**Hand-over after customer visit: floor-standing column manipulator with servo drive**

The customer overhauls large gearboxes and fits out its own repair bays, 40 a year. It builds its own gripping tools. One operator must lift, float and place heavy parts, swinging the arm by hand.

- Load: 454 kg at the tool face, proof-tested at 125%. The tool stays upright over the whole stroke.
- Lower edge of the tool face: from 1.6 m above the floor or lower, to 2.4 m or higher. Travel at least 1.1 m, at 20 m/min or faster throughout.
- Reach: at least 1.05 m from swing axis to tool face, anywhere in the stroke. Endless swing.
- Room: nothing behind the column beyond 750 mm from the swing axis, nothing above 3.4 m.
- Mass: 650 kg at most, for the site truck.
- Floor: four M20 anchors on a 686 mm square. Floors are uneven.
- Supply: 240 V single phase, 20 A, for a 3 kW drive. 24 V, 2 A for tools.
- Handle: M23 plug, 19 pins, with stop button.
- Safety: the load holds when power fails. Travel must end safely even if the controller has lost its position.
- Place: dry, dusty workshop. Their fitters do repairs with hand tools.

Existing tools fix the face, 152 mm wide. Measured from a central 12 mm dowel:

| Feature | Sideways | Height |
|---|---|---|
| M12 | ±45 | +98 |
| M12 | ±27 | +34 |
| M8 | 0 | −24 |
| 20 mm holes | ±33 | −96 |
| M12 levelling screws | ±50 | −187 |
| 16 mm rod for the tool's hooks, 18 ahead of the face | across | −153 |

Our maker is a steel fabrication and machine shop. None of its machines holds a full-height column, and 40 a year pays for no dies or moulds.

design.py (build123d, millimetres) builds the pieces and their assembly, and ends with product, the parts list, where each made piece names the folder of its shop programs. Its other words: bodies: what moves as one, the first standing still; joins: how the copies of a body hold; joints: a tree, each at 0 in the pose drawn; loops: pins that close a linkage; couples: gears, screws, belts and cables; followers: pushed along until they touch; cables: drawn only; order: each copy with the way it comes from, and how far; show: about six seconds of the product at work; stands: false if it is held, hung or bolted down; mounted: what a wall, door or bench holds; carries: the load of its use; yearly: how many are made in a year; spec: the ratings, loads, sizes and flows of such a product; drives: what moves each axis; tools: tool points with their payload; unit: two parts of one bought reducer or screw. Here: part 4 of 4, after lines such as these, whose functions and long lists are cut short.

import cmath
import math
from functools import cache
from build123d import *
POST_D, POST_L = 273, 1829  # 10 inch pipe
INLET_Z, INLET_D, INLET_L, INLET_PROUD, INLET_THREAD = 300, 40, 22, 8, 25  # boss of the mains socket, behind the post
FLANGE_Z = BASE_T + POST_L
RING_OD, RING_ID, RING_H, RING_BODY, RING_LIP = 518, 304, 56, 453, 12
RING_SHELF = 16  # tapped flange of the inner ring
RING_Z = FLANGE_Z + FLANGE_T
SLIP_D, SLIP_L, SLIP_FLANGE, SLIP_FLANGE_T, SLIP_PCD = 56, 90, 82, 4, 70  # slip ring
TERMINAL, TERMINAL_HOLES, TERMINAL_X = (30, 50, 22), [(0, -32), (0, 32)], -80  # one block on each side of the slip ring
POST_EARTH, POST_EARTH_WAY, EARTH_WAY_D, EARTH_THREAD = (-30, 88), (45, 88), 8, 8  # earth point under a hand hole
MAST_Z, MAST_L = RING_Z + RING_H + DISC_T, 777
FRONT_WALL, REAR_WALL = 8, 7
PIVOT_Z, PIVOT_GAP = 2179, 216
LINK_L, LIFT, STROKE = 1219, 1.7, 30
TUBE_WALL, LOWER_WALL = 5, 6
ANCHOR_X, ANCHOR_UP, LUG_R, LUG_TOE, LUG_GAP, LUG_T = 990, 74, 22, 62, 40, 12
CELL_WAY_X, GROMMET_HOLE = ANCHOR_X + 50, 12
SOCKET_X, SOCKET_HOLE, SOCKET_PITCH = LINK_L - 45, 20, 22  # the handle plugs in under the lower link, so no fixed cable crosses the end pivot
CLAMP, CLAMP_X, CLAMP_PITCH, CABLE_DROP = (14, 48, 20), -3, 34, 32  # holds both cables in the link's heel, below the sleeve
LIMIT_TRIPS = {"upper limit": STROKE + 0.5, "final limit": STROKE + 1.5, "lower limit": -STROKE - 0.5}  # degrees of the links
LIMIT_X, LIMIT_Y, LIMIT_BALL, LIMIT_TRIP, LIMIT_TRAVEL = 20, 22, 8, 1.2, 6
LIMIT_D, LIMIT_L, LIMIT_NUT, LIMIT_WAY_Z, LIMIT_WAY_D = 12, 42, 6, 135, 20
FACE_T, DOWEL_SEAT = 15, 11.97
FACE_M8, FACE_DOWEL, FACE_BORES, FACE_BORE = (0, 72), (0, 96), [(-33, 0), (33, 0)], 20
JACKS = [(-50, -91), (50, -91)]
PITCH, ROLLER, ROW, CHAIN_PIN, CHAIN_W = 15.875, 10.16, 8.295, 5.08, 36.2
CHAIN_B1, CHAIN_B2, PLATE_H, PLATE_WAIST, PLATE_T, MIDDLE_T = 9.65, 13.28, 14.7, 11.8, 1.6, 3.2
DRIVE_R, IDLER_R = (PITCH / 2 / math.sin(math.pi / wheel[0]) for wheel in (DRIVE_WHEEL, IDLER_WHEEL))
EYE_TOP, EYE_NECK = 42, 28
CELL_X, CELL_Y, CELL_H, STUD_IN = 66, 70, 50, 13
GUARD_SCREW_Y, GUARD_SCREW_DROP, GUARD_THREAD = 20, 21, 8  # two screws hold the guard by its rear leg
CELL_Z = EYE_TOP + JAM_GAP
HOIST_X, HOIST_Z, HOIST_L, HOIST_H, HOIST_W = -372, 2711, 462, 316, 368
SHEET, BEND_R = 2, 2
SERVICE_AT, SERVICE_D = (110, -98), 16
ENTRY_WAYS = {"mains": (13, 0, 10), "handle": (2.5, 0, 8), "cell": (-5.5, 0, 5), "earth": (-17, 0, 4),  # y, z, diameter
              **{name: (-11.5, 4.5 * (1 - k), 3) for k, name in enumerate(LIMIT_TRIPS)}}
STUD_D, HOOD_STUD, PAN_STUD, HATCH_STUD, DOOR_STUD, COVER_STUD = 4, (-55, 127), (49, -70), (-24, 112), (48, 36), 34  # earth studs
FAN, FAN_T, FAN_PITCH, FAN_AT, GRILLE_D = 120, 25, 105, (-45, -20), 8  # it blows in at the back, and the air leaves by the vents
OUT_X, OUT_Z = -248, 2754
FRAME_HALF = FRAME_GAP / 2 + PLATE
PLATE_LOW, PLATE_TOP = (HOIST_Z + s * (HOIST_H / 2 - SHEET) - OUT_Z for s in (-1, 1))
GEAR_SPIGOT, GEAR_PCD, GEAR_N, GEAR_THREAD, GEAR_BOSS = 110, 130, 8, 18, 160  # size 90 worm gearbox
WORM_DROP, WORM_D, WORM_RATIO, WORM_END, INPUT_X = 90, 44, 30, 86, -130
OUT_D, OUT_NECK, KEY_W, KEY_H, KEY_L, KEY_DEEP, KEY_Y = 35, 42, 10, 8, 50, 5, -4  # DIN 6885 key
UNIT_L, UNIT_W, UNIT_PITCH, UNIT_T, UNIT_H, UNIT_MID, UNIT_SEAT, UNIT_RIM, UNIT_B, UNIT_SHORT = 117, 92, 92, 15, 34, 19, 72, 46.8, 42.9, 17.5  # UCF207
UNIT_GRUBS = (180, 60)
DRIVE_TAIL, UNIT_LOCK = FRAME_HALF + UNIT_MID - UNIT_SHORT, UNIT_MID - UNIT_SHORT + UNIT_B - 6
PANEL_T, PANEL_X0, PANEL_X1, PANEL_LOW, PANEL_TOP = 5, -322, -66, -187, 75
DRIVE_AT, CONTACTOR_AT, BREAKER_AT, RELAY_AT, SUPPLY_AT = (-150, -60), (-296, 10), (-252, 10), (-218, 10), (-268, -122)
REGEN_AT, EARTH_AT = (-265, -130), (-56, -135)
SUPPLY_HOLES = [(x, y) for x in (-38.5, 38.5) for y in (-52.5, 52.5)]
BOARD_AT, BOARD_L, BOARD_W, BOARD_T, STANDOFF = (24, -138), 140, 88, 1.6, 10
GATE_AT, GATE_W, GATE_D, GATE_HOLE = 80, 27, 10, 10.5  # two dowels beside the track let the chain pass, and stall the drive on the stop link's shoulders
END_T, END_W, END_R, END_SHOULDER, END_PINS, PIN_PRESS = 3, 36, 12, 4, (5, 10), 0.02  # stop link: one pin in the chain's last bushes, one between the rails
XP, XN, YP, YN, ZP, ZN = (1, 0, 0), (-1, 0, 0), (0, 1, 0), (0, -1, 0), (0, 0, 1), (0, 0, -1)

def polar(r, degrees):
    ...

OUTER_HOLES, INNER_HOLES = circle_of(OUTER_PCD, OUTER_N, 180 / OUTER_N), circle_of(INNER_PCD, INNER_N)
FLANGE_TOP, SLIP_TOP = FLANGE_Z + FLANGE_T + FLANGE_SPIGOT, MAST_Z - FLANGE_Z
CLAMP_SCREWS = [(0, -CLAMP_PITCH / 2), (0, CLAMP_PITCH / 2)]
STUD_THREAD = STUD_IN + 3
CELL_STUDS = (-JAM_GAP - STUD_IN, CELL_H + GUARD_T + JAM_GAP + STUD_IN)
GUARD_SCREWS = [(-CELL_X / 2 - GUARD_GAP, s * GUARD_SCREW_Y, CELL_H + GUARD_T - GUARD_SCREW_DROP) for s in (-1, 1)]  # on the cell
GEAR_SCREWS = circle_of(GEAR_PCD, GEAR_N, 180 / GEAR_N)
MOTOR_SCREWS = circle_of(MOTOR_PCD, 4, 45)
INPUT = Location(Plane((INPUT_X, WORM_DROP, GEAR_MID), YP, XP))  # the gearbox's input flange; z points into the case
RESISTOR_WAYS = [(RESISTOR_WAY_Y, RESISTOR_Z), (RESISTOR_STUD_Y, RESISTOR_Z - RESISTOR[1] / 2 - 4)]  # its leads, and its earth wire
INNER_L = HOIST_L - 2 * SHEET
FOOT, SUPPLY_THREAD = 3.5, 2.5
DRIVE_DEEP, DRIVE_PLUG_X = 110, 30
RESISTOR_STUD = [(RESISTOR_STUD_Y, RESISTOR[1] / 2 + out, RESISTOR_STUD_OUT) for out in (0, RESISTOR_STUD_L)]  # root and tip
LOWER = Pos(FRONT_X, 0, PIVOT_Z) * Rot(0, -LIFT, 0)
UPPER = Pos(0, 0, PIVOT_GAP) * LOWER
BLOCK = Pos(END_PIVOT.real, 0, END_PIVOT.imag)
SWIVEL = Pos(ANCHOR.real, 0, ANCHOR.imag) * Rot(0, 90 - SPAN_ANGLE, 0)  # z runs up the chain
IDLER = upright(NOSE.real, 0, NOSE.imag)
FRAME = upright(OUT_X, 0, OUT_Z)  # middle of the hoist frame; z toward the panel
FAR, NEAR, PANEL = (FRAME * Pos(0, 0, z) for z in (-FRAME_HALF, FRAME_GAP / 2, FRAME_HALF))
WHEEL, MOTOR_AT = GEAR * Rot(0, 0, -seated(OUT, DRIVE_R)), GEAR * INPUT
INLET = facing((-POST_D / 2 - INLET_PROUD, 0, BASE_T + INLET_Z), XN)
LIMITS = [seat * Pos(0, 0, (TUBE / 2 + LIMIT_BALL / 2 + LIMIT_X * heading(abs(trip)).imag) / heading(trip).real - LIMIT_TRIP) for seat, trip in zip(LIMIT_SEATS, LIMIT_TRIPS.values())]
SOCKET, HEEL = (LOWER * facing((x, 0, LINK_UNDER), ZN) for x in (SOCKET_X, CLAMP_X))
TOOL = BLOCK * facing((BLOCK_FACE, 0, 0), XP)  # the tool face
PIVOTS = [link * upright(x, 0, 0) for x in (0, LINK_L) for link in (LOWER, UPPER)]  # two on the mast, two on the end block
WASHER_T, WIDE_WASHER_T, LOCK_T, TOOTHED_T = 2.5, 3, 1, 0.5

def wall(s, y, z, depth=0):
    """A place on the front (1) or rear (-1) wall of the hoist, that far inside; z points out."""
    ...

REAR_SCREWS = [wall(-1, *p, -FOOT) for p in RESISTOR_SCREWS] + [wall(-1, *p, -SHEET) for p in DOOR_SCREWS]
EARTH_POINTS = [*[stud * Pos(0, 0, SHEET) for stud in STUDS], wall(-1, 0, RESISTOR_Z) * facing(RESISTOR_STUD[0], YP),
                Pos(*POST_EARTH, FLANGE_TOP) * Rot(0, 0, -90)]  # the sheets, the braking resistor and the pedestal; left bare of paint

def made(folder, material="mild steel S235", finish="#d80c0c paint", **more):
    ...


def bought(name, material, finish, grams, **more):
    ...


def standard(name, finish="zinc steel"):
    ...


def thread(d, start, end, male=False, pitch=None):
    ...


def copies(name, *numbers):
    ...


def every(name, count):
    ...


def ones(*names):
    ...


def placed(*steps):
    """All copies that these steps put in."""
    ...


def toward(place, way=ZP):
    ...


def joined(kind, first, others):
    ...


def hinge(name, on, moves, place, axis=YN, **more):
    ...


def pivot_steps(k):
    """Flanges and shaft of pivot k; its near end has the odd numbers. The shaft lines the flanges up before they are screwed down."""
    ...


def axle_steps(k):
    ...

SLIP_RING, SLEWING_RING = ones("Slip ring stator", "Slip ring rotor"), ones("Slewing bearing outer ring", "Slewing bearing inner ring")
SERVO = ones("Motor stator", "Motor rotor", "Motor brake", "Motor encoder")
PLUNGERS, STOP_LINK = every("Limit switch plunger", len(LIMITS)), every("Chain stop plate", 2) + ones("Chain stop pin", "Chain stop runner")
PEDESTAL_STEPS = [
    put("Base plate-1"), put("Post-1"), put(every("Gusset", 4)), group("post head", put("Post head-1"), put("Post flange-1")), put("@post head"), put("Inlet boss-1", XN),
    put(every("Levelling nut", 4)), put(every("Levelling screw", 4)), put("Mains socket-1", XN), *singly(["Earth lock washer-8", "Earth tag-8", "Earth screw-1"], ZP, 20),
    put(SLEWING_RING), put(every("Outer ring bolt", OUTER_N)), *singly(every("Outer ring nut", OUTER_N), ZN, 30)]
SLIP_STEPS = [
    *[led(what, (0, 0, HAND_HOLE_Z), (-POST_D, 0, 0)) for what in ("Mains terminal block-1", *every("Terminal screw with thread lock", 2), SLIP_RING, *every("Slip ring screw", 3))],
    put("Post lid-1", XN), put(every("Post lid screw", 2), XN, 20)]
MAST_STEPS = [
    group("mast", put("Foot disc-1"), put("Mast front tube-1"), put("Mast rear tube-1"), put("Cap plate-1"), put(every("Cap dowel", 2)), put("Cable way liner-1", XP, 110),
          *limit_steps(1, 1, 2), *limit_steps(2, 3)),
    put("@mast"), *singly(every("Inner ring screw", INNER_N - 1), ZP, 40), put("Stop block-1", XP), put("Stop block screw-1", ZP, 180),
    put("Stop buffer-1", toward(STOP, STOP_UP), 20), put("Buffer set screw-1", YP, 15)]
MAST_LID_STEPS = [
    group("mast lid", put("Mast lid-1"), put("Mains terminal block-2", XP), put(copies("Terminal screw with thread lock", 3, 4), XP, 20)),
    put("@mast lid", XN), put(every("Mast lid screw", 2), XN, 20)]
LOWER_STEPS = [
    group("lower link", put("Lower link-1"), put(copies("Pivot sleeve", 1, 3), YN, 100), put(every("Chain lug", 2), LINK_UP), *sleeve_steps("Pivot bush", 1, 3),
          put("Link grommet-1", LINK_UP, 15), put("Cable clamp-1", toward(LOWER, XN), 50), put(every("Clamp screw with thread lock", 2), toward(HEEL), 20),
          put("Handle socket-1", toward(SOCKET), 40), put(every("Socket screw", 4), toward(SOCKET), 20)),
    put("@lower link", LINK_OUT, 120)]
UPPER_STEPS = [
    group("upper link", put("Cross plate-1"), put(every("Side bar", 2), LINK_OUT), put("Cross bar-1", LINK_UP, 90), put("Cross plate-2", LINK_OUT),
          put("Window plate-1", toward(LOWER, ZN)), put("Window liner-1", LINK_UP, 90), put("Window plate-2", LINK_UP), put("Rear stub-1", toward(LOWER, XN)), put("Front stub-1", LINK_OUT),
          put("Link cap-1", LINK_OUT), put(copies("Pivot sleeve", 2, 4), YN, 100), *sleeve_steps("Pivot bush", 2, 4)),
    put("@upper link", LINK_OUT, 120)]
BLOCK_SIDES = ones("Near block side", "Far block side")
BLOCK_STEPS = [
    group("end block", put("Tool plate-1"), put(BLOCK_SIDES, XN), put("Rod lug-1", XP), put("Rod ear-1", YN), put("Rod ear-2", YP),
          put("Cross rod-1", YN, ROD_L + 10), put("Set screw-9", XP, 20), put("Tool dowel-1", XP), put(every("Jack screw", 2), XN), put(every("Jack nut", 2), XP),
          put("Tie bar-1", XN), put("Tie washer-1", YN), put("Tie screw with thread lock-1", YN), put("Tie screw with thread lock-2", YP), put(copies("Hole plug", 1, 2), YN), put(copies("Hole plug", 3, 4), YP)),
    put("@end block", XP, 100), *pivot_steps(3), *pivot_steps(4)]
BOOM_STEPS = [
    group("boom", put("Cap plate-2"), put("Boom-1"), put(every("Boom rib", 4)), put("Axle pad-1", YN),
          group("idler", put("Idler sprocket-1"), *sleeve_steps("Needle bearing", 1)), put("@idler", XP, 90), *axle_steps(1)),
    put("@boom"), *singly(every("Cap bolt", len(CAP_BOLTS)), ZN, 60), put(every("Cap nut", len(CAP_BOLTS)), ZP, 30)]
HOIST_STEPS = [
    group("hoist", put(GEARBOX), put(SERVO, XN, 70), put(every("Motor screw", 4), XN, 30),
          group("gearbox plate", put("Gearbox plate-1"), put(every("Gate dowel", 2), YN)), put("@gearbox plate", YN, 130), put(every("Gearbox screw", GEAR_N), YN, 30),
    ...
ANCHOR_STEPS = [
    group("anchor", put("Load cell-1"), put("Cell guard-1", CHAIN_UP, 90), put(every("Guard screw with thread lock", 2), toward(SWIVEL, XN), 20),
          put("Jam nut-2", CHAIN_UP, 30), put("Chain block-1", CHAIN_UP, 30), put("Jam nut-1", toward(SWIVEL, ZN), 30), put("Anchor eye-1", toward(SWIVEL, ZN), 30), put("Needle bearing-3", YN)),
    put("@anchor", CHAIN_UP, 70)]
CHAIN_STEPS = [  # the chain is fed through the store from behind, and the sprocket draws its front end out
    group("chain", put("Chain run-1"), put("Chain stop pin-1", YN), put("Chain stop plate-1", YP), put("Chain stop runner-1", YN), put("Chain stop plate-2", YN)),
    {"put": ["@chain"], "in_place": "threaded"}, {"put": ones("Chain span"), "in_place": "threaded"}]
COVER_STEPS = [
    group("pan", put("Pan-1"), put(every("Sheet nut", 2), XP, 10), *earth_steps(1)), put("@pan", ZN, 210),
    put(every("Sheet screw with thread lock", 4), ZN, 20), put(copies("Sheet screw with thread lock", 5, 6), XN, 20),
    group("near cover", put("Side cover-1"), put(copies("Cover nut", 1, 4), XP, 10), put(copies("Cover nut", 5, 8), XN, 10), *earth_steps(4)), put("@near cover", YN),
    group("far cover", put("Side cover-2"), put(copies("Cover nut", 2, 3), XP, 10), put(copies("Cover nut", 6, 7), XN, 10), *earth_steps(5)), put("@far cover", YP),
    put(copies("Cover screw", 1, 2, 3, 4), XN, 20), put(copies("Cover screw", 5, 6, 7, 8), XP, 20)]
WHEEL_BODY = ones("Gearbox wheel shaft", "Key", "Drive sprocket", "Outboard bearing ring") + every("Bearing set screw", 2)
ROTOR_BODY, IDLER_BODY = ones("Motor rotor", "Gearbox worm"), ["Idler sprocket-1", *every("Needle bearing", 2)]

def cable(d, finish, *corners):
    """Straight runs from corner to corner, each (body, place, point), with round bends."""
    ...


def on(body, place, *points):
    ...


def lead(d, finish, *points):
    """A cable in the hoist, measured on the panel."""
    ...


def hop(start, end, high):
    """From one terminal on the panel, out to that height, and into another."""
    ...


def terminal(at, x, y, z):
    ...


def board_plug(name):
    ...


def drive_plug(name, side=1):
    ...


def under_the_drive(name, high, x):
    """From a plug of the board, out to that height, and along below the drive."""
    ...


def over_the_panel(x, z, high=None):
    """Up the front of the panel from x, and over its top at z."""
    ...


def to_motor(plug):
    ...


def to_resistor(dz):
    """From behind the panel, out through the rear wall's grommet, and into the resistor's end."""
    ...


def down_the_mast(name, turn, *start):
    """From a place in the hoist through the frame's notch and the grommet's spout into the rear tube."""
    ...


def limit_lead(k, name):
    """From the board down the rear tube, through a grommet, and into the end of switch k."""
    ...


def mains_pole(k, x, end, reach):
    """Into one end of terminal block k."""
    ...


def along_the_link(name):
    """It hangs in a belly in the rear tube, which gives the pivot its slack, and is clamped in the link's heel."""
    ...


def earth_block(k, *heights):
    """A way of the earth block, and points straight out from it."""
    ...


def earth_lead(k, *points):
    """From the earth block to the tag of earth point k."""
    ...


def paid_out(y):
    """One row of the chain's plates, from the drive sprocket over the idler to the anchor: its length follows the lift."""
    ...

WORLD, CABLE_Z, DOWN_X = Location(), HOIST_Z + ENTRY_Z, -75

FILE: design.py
PLUG_HIGH, UNDER_DRIVE, CROSSING_X, UNDER_PANEL = PANEL_T + DRIVE_DEEP + 8, -178, -250, PLATE_LOW + 6
BLACK, GREY, ORANGE, GREEN, BROWN, BLUE, EARTH = (f"{c} plastic" for c in ("black", "grey", "orange", "green", "brown", "blue", "#9acd32"))
BREAKER_IN, BREAKER_OUT = terminal(BREAKER_AT, 0, 33, 54), [terminal(BREAKER_AT, x, -33, 54) for x in (-9, 9)]
TAG_END = [(0, y, TOOTHED_T + 3.2) for y in (45, 22)]
CHAIN_SIDE = ROW + CHAIN_B2 / 2 + 0.5
CHAIN_LEVER = 880  # about the lower pivot it is 770 at the bottom of the stroke and 950 at the top: one mean value
# The rated load pulls 6.8 kN in the chain at most, and asks 260 N m of the gearbox: 11.1 N m of the motor when it runs, and 17.7 to start the worm at 49%.
# The proof load of 125% asks 21.7 N m from rest, and 24.7 if a cold worm gives only 43%. The drive allows 28 N m (33 A) under 300 rpm, 20 above, and 8 to pay out:
# 655 N m at the gearbox at most, which bears 710 for a moment, and 17.2 kN in the chain. The top speed asks 2480 rpm.
MOTOR_TORQUE, MOTOR_LIMIT, GEAR_EFFICIENCY, START_EFFICIENCY = 14.3, 28, 0.78, 0.49
LIFT_RATIO = CHAIN_LEVER / DRIVE_R
LIFT_RATED, LIFT_PEAK = (round(torque * WORM_RATIO * LIFT_RATIO, -2) for torque in (MOTOR_TORQUE * GEAR_EFFICIENCY, MOTOR_LIMIT * START_EFFICIENCY))  # running, and from rest
ANCHOR_RATIO = -0.45  # the chain's pull keeps the anchor pointing at the nose: 14 degrees at the bottom of the stroke, but only 9 at the top
PAYLOAD, TUBE_STEEL = 454, "structural steel S355"
RED, WHITE, SILVER, DARK, CHAIN_STEEL = "#d80c0c paint", "#ececec paint", "#9a9a9a paint", "blackened steel", "#8a8a84 steel"

product = {
    "name": "Floor-mounted servo lift arm, 454 kg",
    "yearly": 40,
    "pieces": {
        "Base plate": made("base_plate"), "Post": made("post", TUBE_STEEL), "Post head": made("post_head", TUBE_STEEL), "Gusset": made("gusset"), "Inlet boss": made("inlet_boss"), "Post flange": made("post_flange"),
        "Post lid": made("post_lid"), "Mast lid": made("mast_lid"), "Limit bracket": made("limit_bracket", finish="zinc steel"),
        "Foot disc": made("foot_disc"), "Mast front tube": made("mast_front_tube", TUBE_STEEL), "Mast rear tube": made("mast_rear_tube", TUBE_STEEL), "Cap plate": made("cap_plate"),
        "Stop block": made("stop_block"),
        "Boom": made("boom", TUBE_STEEL), "Boom rib": made("boom_rib"), "Axle pad": made("axle_pad"),
        "Axle pin": made("axle_pin", "hardened shaft steel", "bright steel"), "Keeper": made("keeper", finish="zinc steel"),
        "Lower link": made("lower_link", TUBE_STEEL), "Chain lug": made("chain_lug"), "Rear stub": made("rear_stub", TUBE_STEEL), "Front stub": made("front_stub", TUBE_STEEL),
        "Cross plate": made("cross_plate"), "Side bar": made("side_bar", TUBE_STEEL), "Cross bar": made("cross_bar", TUBE_STEEL), "Window plate": made("window_plate"), "Link cap": made("link_cap"),
        "Window liner": made("window_liner"),
        "Pivot sleeve": made("pivot_sleeve"), "Pivot shaft": made("pivot_shaft", "hardened shaft steel", "bright steel"),
        "Pivot flange": made("pivot_flange", "steel C45", SILVER),
        "Near block side": made("near_block_side"), "Far block side": made("far_block_side"),
        "Tool plate": made("tool_plate", threads=[thread(12, (*p, 0), (*p, FACE_T)) for p in JACKS]), "Rod ear": made("rod_ear"), "Rod lug": made("rod_lug"),
        "Cross rod": made("cross_rod", "steel C45", "zinc steel"), "Tie bar": made("tie_bar", finish="zinc steel"),
        "Anchor eye": made("anchor_eye", "steel C45", threads=[thread(12, (0, EYE_TOP, 0), (0, EYE_TOP - STUD_THREAD, 0))]), "Cell guard": made("cell_guard"),
        "Chain block": made("chain_block", "alloy steel 42CrMo4", DARK, threads=[thread(12, (0, 0, 0), (0, 0, STUD_THREAD))]),
        "Drive sprocket": made("drive_sprocket", "steel C45", DARK), "Idler sprocket": made("idler_sprocket", "steel C45", DARK),
        "Chain stripper": made("chain_stripper", finish="zinc steel"), "Chain stop plate": made("chain_stop_plate", "wear steel 450 HB", DARK),
        "Chain guide": made("chain_guide", "acetal (POM)", "white plastic"),
        "Outer chain rail": made("outer_chain_rail", finish="zinc steel"), "Inner chain rail": made("inner_chain_rail", finish="zinc steel"),
        "Gearbox plate": made("gearbox_plate", finish="zinc steel"), "Bearing plate": made("bearing_plate", finish="zinc steel"),
        "Hoist mount": made("hoist_mount", finish="zinc steel"), "Frame stay": made("frame_stay", finish="zinc steel"), "Tail shim": made("tail_shim", "steel DC01", "zinc steel"),
        "Control panel": made("control_panel", finish="zinc steel"), "Interface board": made("interface_board", "FR4", "green plastic"),
        "Hood": made("hood", "steel DC01", WHITE), "Hatch": made("hatch", "steel DC01", WHITE), "Pan": made("pan", "steel DC01", WHITE), "Motor door": made("motor_door", "steel DC01", WHITE),
        "Side cover": made("side_cover", "steel DC01"),

        **{name: bought("flanged four-point slewing bearing 518 x 304 x 56, sealed", "alloy steel 42CrMo4", WHITE, grams, **more) for name, grams, more in (
            ("Slewing bearing outer ring", 12500, {}),
            ("Slewing bearing inner ring", 13000, {"threads": [thread(12, (*p, RING_H), (*p, RING_H - RING_SHELF)) for p in INNER_HOLES]}))},
        **{name: bought("slip ring, 3 ways, 250 V 30 A", "aluminium", "black plastic", grams) for name, grams in (("Slip ring stator", 450), ("Slip ring rotor", 250))},
        "Stop buffer": bought("polyurethane buffer 33 x 76 x 36, 95 Shore A, bonded between 5 mm steel plates, with two pins, 60 kN at 7 mm", "polyurethane and steel", RED, 290),
        **{name: bought("sealed worm gearbox, size 90, 30:1, 355 N m at 2100 rpm, 710 N m peak", material, finish, grams, **more) for name, material, finish, grams, more in (
            ("Gearbox case", "aluminium", "#3a5a8c paint", 7000, {"threads": [thread(10, (*p, 0), (*p, GEAR_THREAD)) for p in GEAR_SCREWS]
                                                                  + [thread(8, *[(INPUT * Pos(*p, z)).position for z in (0, 18)]) for p in MOTOR_SCREWS]}),
            ("Gearbox wheel shaft", "steel and bronze", "bright steel", 5800, {}), ("Gearbox worm", "steel", "bright steel", 2200, {}))},
        **{name: bought("AC servo motor 240 V 3 kW, 14.3 N m at 2000 rpm, 43 N m peak, 3000 rpm at most, with 24 V spring brake 16 N m and battery-free multi-turn absolute encoder", "steel", finish, grams)
           for name, finish, grams in (("Motor stator", "black paint", 7800), ("Motor rotor", "bright steel", 4200), ("Motor brake", "black paint", 2000), ("Motor encoder", "black plastic", 250))},
        "Outboard bearing housing": bought("flanged bearing unit UCF207", "cast iron", "#3a5a8c paint", 1300),
        "Outboard bearing ring": bought("flanged bearing unit UCF207", "bearing steel 100Cr6", "bright steel", 240,
                                        threads=[thread(8, *[(*polar(d / 2, a), UNIT_LOCK) for d in (UNIT_RIM, OUT_D)]) for a in UNIT_GRUBS]),
        "Pivot bush": bought("flanged composite bush 20 x 23 x 21.5, flange 30", "mild steel strip with sintered bronze and PTFE lining", "tin-plated steel", 20),
        "Needle bearing": bought("sealed needle roller bearing 20 x 26 x 20, 2RS, 12.7 kN", "bearing steel 100Cr6", "bright steel", 24),
        **{name: bought("duplex roller chain 10B-2, 44.5 kN", "hardened steel", CHAIN_STEEL, grams) for name, grams in (("Chain span", 960), ("Chain run", 3200))},
        "Load cell": bought("tension load cell 20 kN, 350 ohm bridge, M12 studs, two M5 holes", "stainless steel", "stainless steel", 1400,
                            threads=[thread(12, (0, 0, 0), (0, 0, CELL_STUDS[0]), True), thread(12, (0, 0, CELL_H), (0, 0, CELL_STUDS[1]), True)]
                            + [thread(5, (x, y, z), (x + GUARD_THREAD, y, z)) for x, y, z in GUARD_SCREWS]),
        **{name: bought("plunger limit switch M12 x 1, positive break, 24 V 1 A, trips at 1.2 mm of 6", "stainless steel", "stainless steel", grams, **more) for name, grams, more in (
            ("Limit switch case", 28, {"threads": [thread(LIMIT_D, (0, 0, LIMIT_TRAVEL), (0, 0, LIMIT_TRAVEL + LIMIT_L), True, 1)]}), ("Limit switch plunger", 7, {}))},
        "Servo drive": bought("servo drive 240 V single phase 3 kW, 17 A, 50 A peak, with safe torque off, two over-travel inputs and ready relay", "aluminium and plastic", "dark grey plastic", 2300),
        "Safety relay": bought("two-channel safety relay 24 V 2 W with cross-fault detection and monitored reset, 3 contacts of 6 A", "plastic", "yellow plastic", 200),
        "Mains terminal block": bought("touch-proof terminal block, 3 poles, 400 V 32 A, with cable clamps and an earthing foot", "PA6 and brass", "grey plastic", 50),
        "Contactor": bought("contactor 240 V 32 A, coil 24 V 5 W, with an auxiliary and a mirror contact", "plastic", "grey plastic", 350),
        "Circuit breaker": bought("two-pole circuit breaker 240 V 20 A", "plastic", "white plastic", 230),
        "Power supply": bought("enclosed power supply 240 V to 24 V 4.5 A", "aluminium", "aluminium", 340, threads=[thread(3, (*p, 0), (*p, SUPPLY_THREAD)) for p in SUPPLY_HOLES]),

        "Regeneration module": bought("regeneration module 400 V 15 A", "aluminium", "aluminium", 260),
        "Braking resistor": bought("metal-clad braking resistor 30 ohm 400 W with thermostat and M4 earth stud, IP65", "aluminium", "aluminium", 950, threads=[thread(STUD_D, *RESISTOR_STUD, True)]),
        "Fan": bought("axial fan 120 x 120 x 25, 24 V 4 W, 135 m3/h", "plastic", "black plastic", 150),
        "Earth tag": bought("ring terminal M4 for 2.5 mm2 earth wire", "copper", "tin", 3),
        "Earth block": bought("earth terminal block, 10 ways, 4 mm2, with a brass foot", "brass", "brass", 120),
        "Cable entry grommet": bought("rubber cable entry grommet with a spout and seven strain-relief ways, for a 46 x 18 cut-out", "rubber", "black rubber", 20),
        "Cable way liner": bought("rubber edge protection strip for an 8 mm wall, cut to length", "rubber", "black rubber", 7),
        "Cable clamp": bought("twin cable clamp for 8 and 5 mm, with two M4 inserts", "PA6", "black plastic", 16, threads=[thread(4, (*p, 0), (*p, CLAMP[2])) for p in CLAMP_SCREWS]),
        **{name: bought(f"hardened dowel pin {d} m6 x {length}, steel, ISO 8734", "hardened steel", "bright steel", grams)
           for name, d, length, grams in (("Gate dowel", GATE_D, 2 * FRAME_HALF, 37), ("Chain stop pin", END_PINS[0], END_W, 5.5), ("Chain stop runner", END_PINS[1], END_W, 22))},
        "Rail spacer": bought("steel spacer sleeve 6.2 x 10 x 10", "steel", "zinc steel", 4),
        "Cap dowel": bought("slotted spring pin ISO 8752 6 x 30, heavy duty, 26.04 kN", "spring steel", "oiled spring steel", 4),
        "Stripper sleeve": bought("steel compression sleeve 6.2 x 8 x 18", "steel", "zinc steel", 3),
        "Bearing washer": bought("serrated safety lock washer M12, 13 x 18 x 1", "spring steel", DARK, 1),
        "Supply lock washer": bought("spring lock washer DIN 7980 3.1 x 5.6 x 1", "spring steel", "zinc steel", 0.1),
        "Mains socket": bought("mains inlet socket 3-pin 250 V 25 A, M25, with 2 m tails", "brass and plastic", "nickel", 70, threads=[thread(INLET_THREAD, (0, 0, 0), (0, 0, -14), True, 1.5)]),
        "Handle socket": bought("M23 flange socket, 19 pins, keyed", "zinc", "nickel", 60),
        "Service socket": bought("M12 panel socket with cap, 24 V 2 A", "brass and plastic", "nickel", 25, threads=[thread(SERVICE_D, (0, 0, 0), (0, 0, -11), True, 1.5)]),
        "Service socket nut": bought("panel nut M16 x 1.5", "brass", "nickel", 3, threads=[thread(SERVICE_D, (0, 0, 0), (0, 0, 3), pitch=1.5)]),
        **{name: bought(f"rubber membrane grommet for a 12 mm hole, {t} mm panel", "rubber", "black rubber", 1)
           for name, t in (("Link grommet", LOWER_WALL), ("Mast grommet", FRONT_WALL), ("Hood grommet", SHEET))},
        "Hole plug": bought("snap-in hole plug 14 mm", "PA6", "black plastic", 1),
        "Key": bought("parallel key DIN6885 A 10 x 8 x 50, steel C45", "steel C45", "bright steel", 30),
        "Standoff": bought("brass board spacer M3 x 10 with stud", "brass", "brass", 2,
                           threads=[thread(3, (0, 0, 0), (0, 0, -6), True), thread(3, (0, 0, STANDOFF), (0, 0, STANDOFF - 6))]),
        "Guide sleeve": bought("steel compression sleeve 6.2 x 8 x 32", "steel", "zinc steel", 5),
        "Earth lock washer": bought("toothed lock washer DIN 6797 A 4.3", "spring steel", "zinc steel", 0.2),
        "Tie washer": bought("large or penny washer ISO7093 M12, 37 x 3, zinc steel", "steel", RED, 22),

        # Screws in tapped holes and plain nuts take medium thread lock, but for those that set, hold a cover or have a lock washer.
        "Levelling screw": standard("ISO4017 M16x90"), "Levelling nut": standard("ISO4035 M16"), "Outer ring bolt": standard("ISO4762 M16x50", "#707070 steel"), "Outer ring nut": standard("ISO4032 M16"),
        "Inner ring screw": standard("ISO4762 M12x30", "#707070 steel"), "Stop block screw": standard("ISO4762 M12x70", "#707070 steel"), "Slip ring screw": standard("ISO4762 M5x12"),
        "Cap bolt": standard("ISO4762 M12x60", "#707070 steel"), "Cap nut": standard("ISO4032 M12"), "Buffer set screw": standard("ISO4026 M5x6", DARK),
        "Keeper screw with thread lock": standard("ISO4762 M6x12", "#707070 steel"), "Flange screw with thread lock": standard("ISO4762 M6x12", "#707070 steel"), "Set screw": standard("ISO4026 M5x10", DARK),
        "Tie screw with thread lock": standard("ISO4762 M12x30", "#707070 steel"), "Tool dowel": standard("ISO2338 12x30", "bright steel"), "Jack screw": standard("ISO4026 M12x50"),
        "Jack nut": standard("ISO4032 M12"), "Socket screw": standard("ISO4762 M3x8"), "Jam nut": standard("ISO4032 M12"), "Guard screw with thread lock": standard("ISO4762 M5x10"),
        "Gearbox screw": standard("ISO10642 M10x25"), "Mount screw": standard("ISO10642 M8x20"), "Motor screw": standard("ISO4762 M8x25"), "Guide screw": standard("ISO4762 M6x40"),
        "Stay screw": standard("ISO10642 M8x60"), "Rail screw with thread lock": standard("ISO4762 M6x40"), "Bearing set screw": standard("ISO4026 M8x8", DARK),
        "Bearing bolt": standard("ISO4017 M12x25"), "Stripper screw": standard("ISO4762 M6x30"),
        "Tail bolt": standard("ISO4762 M12x100"), "Tail washer": standard("ISO7089 M12"), "Tail nut": standard("ISO4032 M12"),
        "Panel screw with thread lock": standard("ISO4762 M6x12"), "Unit screw with thread lock": standard("ISO4762 M4x8"),
        "Earth screw": standard("ISO4762 M4x8"), "Earth stud": standard("STUD M4x10", WHITE), "Earth nut": standard("ISO4032 M4"),
        "Supply screw": standard("ISO4762 M3x8"), "Board screw": standard("ISO4762 M3x6"),
        "Sheet nut": standard("CLINCH M5"), "Sheet screw with thread lock": standard("ISO7380 M5x12"), "Cover nut": standard("CLINCH M6"), "Cover screw": standard("ISO7380 M6x12"),
        "Fan screw": standard("ISO7380 M4x35"), "Fan nut": standard("ISO4032 M4"), "Rear wall nut": standard("CLINCH M5"), "Rear wall screw with thread lock": standard("ISO7380 M5x12"),
        "Post lid screw": standard("ISO7380 M6x12"), "Mast lid screw": standard("ISO7380 M5x12"), "Terminal screw with thread lock": standard("ISO4762 M4x8"),
        "Bracket screw with thread lock": standard("ISO4762 M5x10"), "Limit switch nut": standard("ISO4035 M12x1"), "Clamp screw with thread lock": standard("ISO7380 M4x12"),
    },
    "bodies": {
        "pedestal": ["Base plate-1"],
        "mast": [SLIP_RING[1], SLEWING_RING[1], "Chain run-1", *STOP_LINK]
                + [c for c in placed(*MAST_STEPS, *MAST_LID_STEPS, *pivot_steps(1), *pivot_steps(2), *BOOM_STEPS, *HOIST_STEPS, *COVER_STEPS)
                   if c not in WHEEL_BODY + ROTOR_BODY + IDLER_BODY + PLUNGERS],
        "lower link": placed(*LOWER_STEPS, *axle_steps(2)), "upper link": placed(*UPPER_STEPS), "end block": placed(*BLOCK_STEPS),
        "anchor": placed(*ANCHOR_STEPS) + ["Chain span-1"], "drive sprocket": WHEEL_BODY, "rotor": ROTOR_BODY, "idler": IDLER_BODY,
        **{name: [plunger] for name, plunger in zip(LIMIT_TRIPS, PLUNGERS)},
    },
    "joins": [  # welds are MIG fillets: 6 mm on pedestal, mast and boom, 4 mm on the links and the end block; the post head's seam is bevelled, welded through and ground flush
        *joined("weld", "Post-1", ones("Base plate", "Post head", "Inlet boss") + every("Gusset", 4)), ["Post head-1", "Post flange-1", "weld"], *joined("weld", "Base plate-1", every("Gusset", 4)),
        *joined("weld", "Mast front tube-1", ones("Foot disc", "Cap plate", "Mast rear tube")), *joined("weld", "Mast rear tube-1", ones("Foot disc", "Cap plate")),
        *joined("weld", "Boom-1", ["Cap plate-2", "Axle pad-1"] + every("Boom rib", 4)), *joined("weld", "Cap plate-2", every("Boom rib", 4)),
        *joined("weld", "Lower link-1", every("Chain lug", 2) + copies("Pivot sleeve", 1, 3)),
        *joined("weld", "Cross plate-1", every("Side bar", 2) + ["Rear stub-1"]), *joined("weld", "Cross bar-1", every("Side bar", 2)),
        *joined("weld", "Cross plate-2", every("Side bar", 2) + every("Window plate", 2) + ["Front stub-1"]),
        *joined("weld", "Window liner-1", every("Window plate", 2)), *joined("weld", "Front stub-1", ["Link cap-1", "Pivot sleeve-4"]), ["Rear stub-1", "Pivot sleeve-2", "weld"],
        *joined("weld", "Tool plate-1", BLOCK_SIDES + ["Rod lug-1"]), *[[side, ear, "weld"] for side, ear in zip(BLOCK_SIDES, every("Rod ear", 2))],
        *joined("press", "Gearbox plate-1", every("Gate dowel", 2)), *[[pin, plate, "press"] for plate in STOP_LINK[:2] for pin in STOP_LINK[2:]],
        *[[f"Pivot bush-{k}", f"Pivot sleeve-{(k + 1) // 2}", "press"] for k in range(1, 9)],
        *joined("press", "Idler sprocket-1", every("Needle bearing", 2)), ["Needle bearing-3", "Anchor eye-1", "press"],
        *[[dowel, plate, "press"] for dowel in every("Cap dowel", 2) for plate in every("Cap plate", 2)],
        ["Tool dowel-1", "Tool plate-1", "press"], ["Key-1", "Gearbox wheel shaft-1", "press"],
        *[[f"Hole plug-{k}", BLOCK_SIDES[(k - 1) // 2], "snap"] for k in range(1, 5)],
        *joined("press", "Pan-1", every("Sheet nut", 2)), *joined("press", "Hood-1", copies("Sheet nut", 3, 4, 5) + every("Rear wall nut", len(REAR_SCREWS))),
        *joined("snap", "Hood-1", ["Cable entry grommet-1", *every("Hood grommet", 2)]), *joined("snap", "Mast front tube-1", ["Cable way liner-1", *every("Mast grommet", 2)]),
        *[[f"Earth stud-{k + 1}", sheet, "press"] for k, sheet in enumerate(ones("Pan", "Hood", "Hatch") + every("Side cover", 2) + ones("Motor door"))],
        *joined("press", "Side cover-1", copies("Cover nut", 1, 4, 5, 8)), *joined("press", "Side cover-2", copies("Cover nut", 2, 3, 6, 7)),
        ["Lower link-1", "Link grommet-1", "snap"], ["Chain span-1", "Chain block-1", "linked"], ["Chain run-1", "Chain stop pin-1", "linked"],
    ],
    "joints": [
        hinge("swing", "pedestal", "mast", Pos(0, 0, RING_Z), ZP),
        hinge("lift", "mast", "lower link", LOWER, range=[-STROKE - LIFT, STROKE - LIFT]),  # limits of the controller; the switches lie beyond them, and the buffer 2.5 degrees lower
        hinge("upper pivot", "mast", "upper link", UPPER),
        hinge("end pivot", "lower link", "end block", BLOCK),
        hinge("anchor", "lower link", "anchor", SWIVEL),
        hinge("drive sprocket", "mast", "drive sprocket", FRAME),
        hinge("idler", "mast", "idler", IDLER),
        hinge("rotor", "mast", "rotor", MOTOR_AT, XP),
        *[{"name": name, "type": "slide", "on": "mast", "moves": name, "at": list(p.position), "axis": list(toward(p)), "range": [0, LIMIT_TRAVEL]} for name, p in zip(LIMIT_TRIPS, LIMITS)],
    ],
    "followers": [{"joint": name, "between": [plunger, "Rear stub-1"], "toward": -1} for name, plunger in zip(LIMIT_TRIPS, PLUNGERS)],
    "loops": [{"between": ["upper link", "end block"], "at": list(PIVOTS[3].position), "axis": list(YN)}],
    "couples": [
        {"follows": "anchor", "drive": "lift", "ratio": ANCHOR_RATIO, "cable": True},
        {"follows": "drive sprocket", "drive": "lift", "ratio": round(LIFT_RATIO, 1), "cable": True},
        {"follows": "idler", "drive": "drive sprocket", "between": ["Idler sprocket-1", "Drive sprocket-1"], "belt": "Chain run-1"},
        {"follows": "rotor", "drive": "drive sprocket", "ratio": WORM_RATIO, "between": ["Gearbox worm-1", "Gearbox wheel shaft-1"], "unit": True},
    ],
    "drives": [{"joint": "lift", "by": SERVO[:2], "rated": LIFT_RATED, "peak": LIFT_PEAK, "speed": 20, "brake": True}],
    "tools": [{"on": "Tool plate-1", "at": list((TOOL * Pos(*FACE_DOWEL)).position), "payload_kg": PAYLOAD}],
    # Rails: 240 V 20 A, fused by the plant, from the mains socket through slip ring and breaker to the contactor, the drive's control input and the power supply.
    #        340 V bus in the servo drive, 17 A and 50 A peak, to the motor; the regeneration module takes its surplus to the braking resistor.
    #        24 V 4.5 A from the power supply to the interface board. Fused 4 A: brake 0.8 A, coil 0.2 A, fan 0.17 A, handle 0.2 A, relay and drive inputs 0.15 A. Fused 3 A: service socket 2 A.
    #        5 V 20 mA, made on the board, for the load cell and its amplifier.
    # Motor and encoder: servo drive, orange and green cables. Load cell: amplifier with a live zero on the board, and on to the drive's analogue input. Fan and service socket: plugs of the board.
    # Stop button: two contacts in the tool's handle, through the handle socket and its 19-core cable to the safety relay. The handle's reset button starts the relay,
    #        if the contactor's mirror contact has closed. Two of the relay's contacts feed the drive's safe torque off; the third feeds coil and brake.
    # Contactor: its coil lies in series with the relay, the resistor's thermostat and the drive's ready relay; any of them cuts the bus from the mains.
    # Brake: fed through the relay and the contactor's auxiliary contact, and switched by a MOSFET that the drive both works and reads back; its pair joins the motor's plug.
    # Upper and lower limit switch: through the board to the drive's over-travel inputs, which bar lifting or lowering whatever the encoder counts; the upper one is the lift's reference.
    # Final limit switch: in series with the stop button's second channel, so it drops safe torque off, contactor and brake without the drive; from full speed the arm stands
    #        within 1.7 degrees, 0.7 short of the windows' edges. A fitter bridges it by holding a button on the board, and lowers the arm.
    # Earth: from the mains socket to the pedestal and, through the slip ring, to the earth block; from there to drive, power supply, braking resistor and each sheet of the housing.
    #        Panel, boom and mast are bolted to the hoist frame on bare faces. Only 24 V and signals run in the links.
    "cables": [
        *[c for d, colour, x, name, turn, start in (
            (10, BLACK, 4, "mains", 68, [BREAKER_IN, (*BREAKER_IN[:2], 140), (-60, BREAKER_IN[1], 140), (0, CABLE_Z - OUT_Z, 100)]),
            (4, EARTH, -6, "earth", 95, [*earth_block(9, 84), (60, -88, 84)])) for c in (
            cable(d, colour, *on("pedestal", INLET, (x, 0, -14), (x, 0, -TERMINAL_X - x - POST_D / 2 - INLET_PROUD)), *mains_pole(0, x, 1, 45)),
            cable(d, colour, *mains_pole(0, x, -1, 45)[::-1], *on("pedestal", WORLD, (TERMINAL_X / 2 + x, 60, FLANGE_Z - 170), *[(x, 0, FLANGE_Z - z) for z in (170, SLIP_L)])),
            cable(d, colour, *on("mast", WORLD, (0, x, MAST_Z), (0, x, MAST_Z + 50)), *mains_pole(1, x, -1, 55)),
            cable(d, colour, *down_the_mast(name, turn, *start), *on("mast", WORLD, (DOWN_X, ENTRY_WAYS[name][0], PIVOT_Z + 150), (-112, ENTRY_WAYS[name][0], PIVOT_Z + 40)), *mains_pole(1, x, 1, 30)))],
        cable(4, EARTH, *on("pedestal", INLET, (0, 7, -14), (0, 7, -60)), *on("pedestal", WORLD, *[(*POST_EARTH_WAY, z) for z in (FLANGE_Z - 60, FLANGE_TOP + 25)]),
              *on("pedestal", EARTH_POINTS[-1], *TAG_END)),
        cable(8, GREY, *down_the_mast("handle", 76, board_plug("handle"), (*board_plug("handle")[:2], 76)), *along_the_link("handle"),
              *on("lower link", LOWER, (SOCKET_X - 120, 16, -CABLE_DROP), (SOCKET_X - 60, 0, 10), (SOCKET_X, 0, 10)), *on("lower link", SOCKET, (0, 0, -22))),
        cable(5, BLACK, *down_the_mast("cell", 84, board_plug("cell"), (*board_plug("cell")[:2], 62)), *along_the_link("cell"),
              *on("lower link", LOWER, (CELL_WAY_X - 60, -7, -CABLE_DROP), (CELL_WAY_X, 0, -15), (CELL_WAY_X, 0, ANCHOR_UP)), *on("anchor", SWIVEL, (24, 0, CELL_Z))),
        *[limit_lead(k, name) for k, name in enumerate(LIMIT_TRIPS)],
        earth_lead(0, *earth_block(0, 34), (-66, -185, 60), (-66, -185, 85)),
        earth_lead(1, *earth_block(7, 100), (-80, 80, 100), (-335, 80, 100)),
        earth_lead(2, *earth_block(6, 70), (-95, 66, 70), *over_the_panel(-110, 84, 70), (CROSSING_X, 84, -120), (-125, 84, -142)),
        earth_lead(3, *earth_block(1, 70), (-90, -170, 70)),
        earth_lead(4, *earth_block(2, 42), (-100, UNDER_PANEL, 42), (-215, UNDER_PANEL, 42), (-215, UNDER_PANEL, -80), (-124, -178, -90)),
        earth_lead(5, *earth_block(8, 60), (-88, 66, 60), *over_the_panel(-110, 90, 60), (CROSSING_X, 60, -160), (-335, 20, -160)),
        cable(4, EARTH, *on("mast", PANEL, *earth_block(5, 110), (-78, 72, 110), (-334, 72, 110)), *on("mast", wall(-1, *RESISTOR_WAYS[1]), (0, 0, -21)), *on("mast", EARTH_POINTS[6], TAG_END[1])),
        lead(3, EARTH, *earth_block(3, 52), (-90, UNDER_DRIVE, 52), (-247, UNDER_DRIVE, 52), *[terminal(SUPPLY_AT, 21, 55, z) for z in (47, 17)]),
        *[lead(4, colour, *hop(BREAKER_OUT[k], terminal(CONTACTOR_AT, x, 30, 62), 100 + 6 * k)) for k, (colour, x) in enumerate(((BROWN, 5), (BLUE, 15)))],
        *[lead(4, colour, terminal(CONTACTOR_AT, x, -30, 62), terminal(CONTACTOR_AT, x, -30, PLUG_HIGH - PANEL_T), (CONTACTOR_AT[0] + x, y, PLUG_HIGH), (drive_plug("mains", -1)[0], y, PLUG_HIGH))
          for colour, x, y in ((BROWN, 5, drive_plug("mains")[1] - 4), (BLUE, 15, drive_plug("mains")[1] + 4))],
        *[lead(3, colour, *hop(BREAKER_OUT[k], terminal(SUPPLY_AT, x, 55, 17), 78)) for k, (colour, x) in enumerate(((BROWN, 31), (BLUE, 40)))],
        lead(4, EARTH, *earth_block(4, PLUG_HIGH), (-85, *drive_plug("mains")[1:]), drive_plug("mains")),
        lead(5, BLACK, BREAKER_OUT[0], (*BREAKER_OUT[0][:2], PLUG_HIGH + 8), (BREAKER_OUT[0][0], drive_plug("control")[1], PLUG_HIGH + 8), (-170, *drive_plug("control")[1:]), drive_plug("control", -1)),
        lead(9, ORANGE, drive_plug("motor", -1), (-178, *drive_plug("motor")[1:]), *over_the_panel(-178, 96), *to_motor(0)),
        lead(6, GREEN, drive_plug("encoder", -1), (-192, *drive_plug("encoder")[1:]), (-192, 84, PLUG_HIGH), (-290, 84, PLUG_HIGH), (-290, 84, -15), *to_motor(1)),
        lead(6, BLACK, drive_plug("bus", -1), (-160, *drive_plug("bus")[1:]), (-160, 104, PLUG_HIGH), (-228, 104, PLUG_HIGH), (-228, 104, -15), (REGEN_AT[0] + 12, -40, -15), (REGEN_AT[0] + 12, REGEN_AT[1] + 45, -15)),
        cable(5, BLACK, *on("mast", PANEL, *[(REGEN_AT[0] - 12, z, -15) for z in (REGEN_AT[1] + 45, 20)]), *to_resistor(-1.4)),
        cable(2.5, GREY, *on("mast", PANEL, board_plug("thermostat"), (*board_plug("thermostat")[:2], 90), (-72, 66, 90), *over_the_panel(-110, 78, 90)), *to_resistor(2.6)),
        lead(5, GREY, *under_the_drive("supply", 44, -275), *[terminal(SUPPLY_AT, -7, 55, z) for z in (39, 17)]),
        lead(6, GREY, *under_the_drive("contactor", 96, -311), *[terminal(CONTACTOR_AT, -15, -30, z) for z in (91, 62)]),
        lead(7, GREY, *under_the_drive("relay", 112, RELAY_AT[0]), *[terminal(RELAY_AT, 0, -39, z) for z in (107, 85)]),
        lead(5, GREY, *[terminal(RELAY_AT, 7.5, -43, z) for z in (85, PLUG_HIGH - PANEL_T + 8)], (RELAY_AT[0] + 7.5, drive_plug("signals")[1], PLUG_HIGH + 8),
             (-170, *drive_plug("signals")[1:]), drive_plug("signals", -1)),
        lead(4, GREY, board_plug("brake"), (*board_plug("brake")[:2], PLUG_HIGH + 8), (-80, 66, PLUG_HIGH + 8), *over_the_panel(-110, 104, PLUG_HIGH + 8), *to_motor(0)),
        lead(6, GREY, board_plug("drive"), (*board_plug("drive")[:2], PLUG_HIGH), (-70, *drive_plug("signals")[1:]), drive_plug("signals")),
        lead(3, BLACK, *under_the_drive("fan", 60, -300), *[(x, HOIST_Z - OUT_Z + FAN_AT[1] - 48, 60) for x in (-300, HOIST_X - OUT_X - INNER_L / 2 + FAN_T)]),
        cable(4, GREY, *on("mast", PANEL, board_plug("tool"), (*board_plug("tool")[:2], 78), (-100, UNDER_PANEL, 78), (-225, UNDER_PANEL, 78), (-225, UNDER_PANEL, -100), (-60, -170, -140)),
              *on("mast", wall(1, *SERVICE_AT), (0, 0, -60), (0, 0, -11))),
        *[paid_out(y) for y in (-CHAIN_SIDE, 0, CHAIN_SIDE)],
    ],
    "order": [*PEDESTAL_STEPS, *MAST_STEPS, *SLIP_STEPS, *LOWER_STEPS, *pivot_steps(1), *UPPER_STEPS, *pivot_steps(2), *BLOCK_STEPS, *BOOM_STEPS, *HOIST_STEPS,
              *MAST_LID_STEPS, *ANCHOR_STEPS, *axle_steps(2), *CHAIN_STEPS, *COVER_STEPS],
    "show": [{"move": {"lift": -STROKE - LIFT}, "seconds": 1.8}, {"move": {"lift": 0}, "seconds": 1.8}, {"move": {"swing": 90}, "seconds": 1.6},
             {"move": {"lift": -15}, "seconds": 1}, {"move": {"swing": 0, "lift": 0}, "seconds": 1.6}],
    "carries": [{"on": ["Tool plate-1"], "newtons": round(PAYLOAD * 9.81)}],
    "spec": {"grams": 590000, "volts": 240, "watts": 3000},
    "stands": False,
    "mounted": ["Base plate-1"],
}
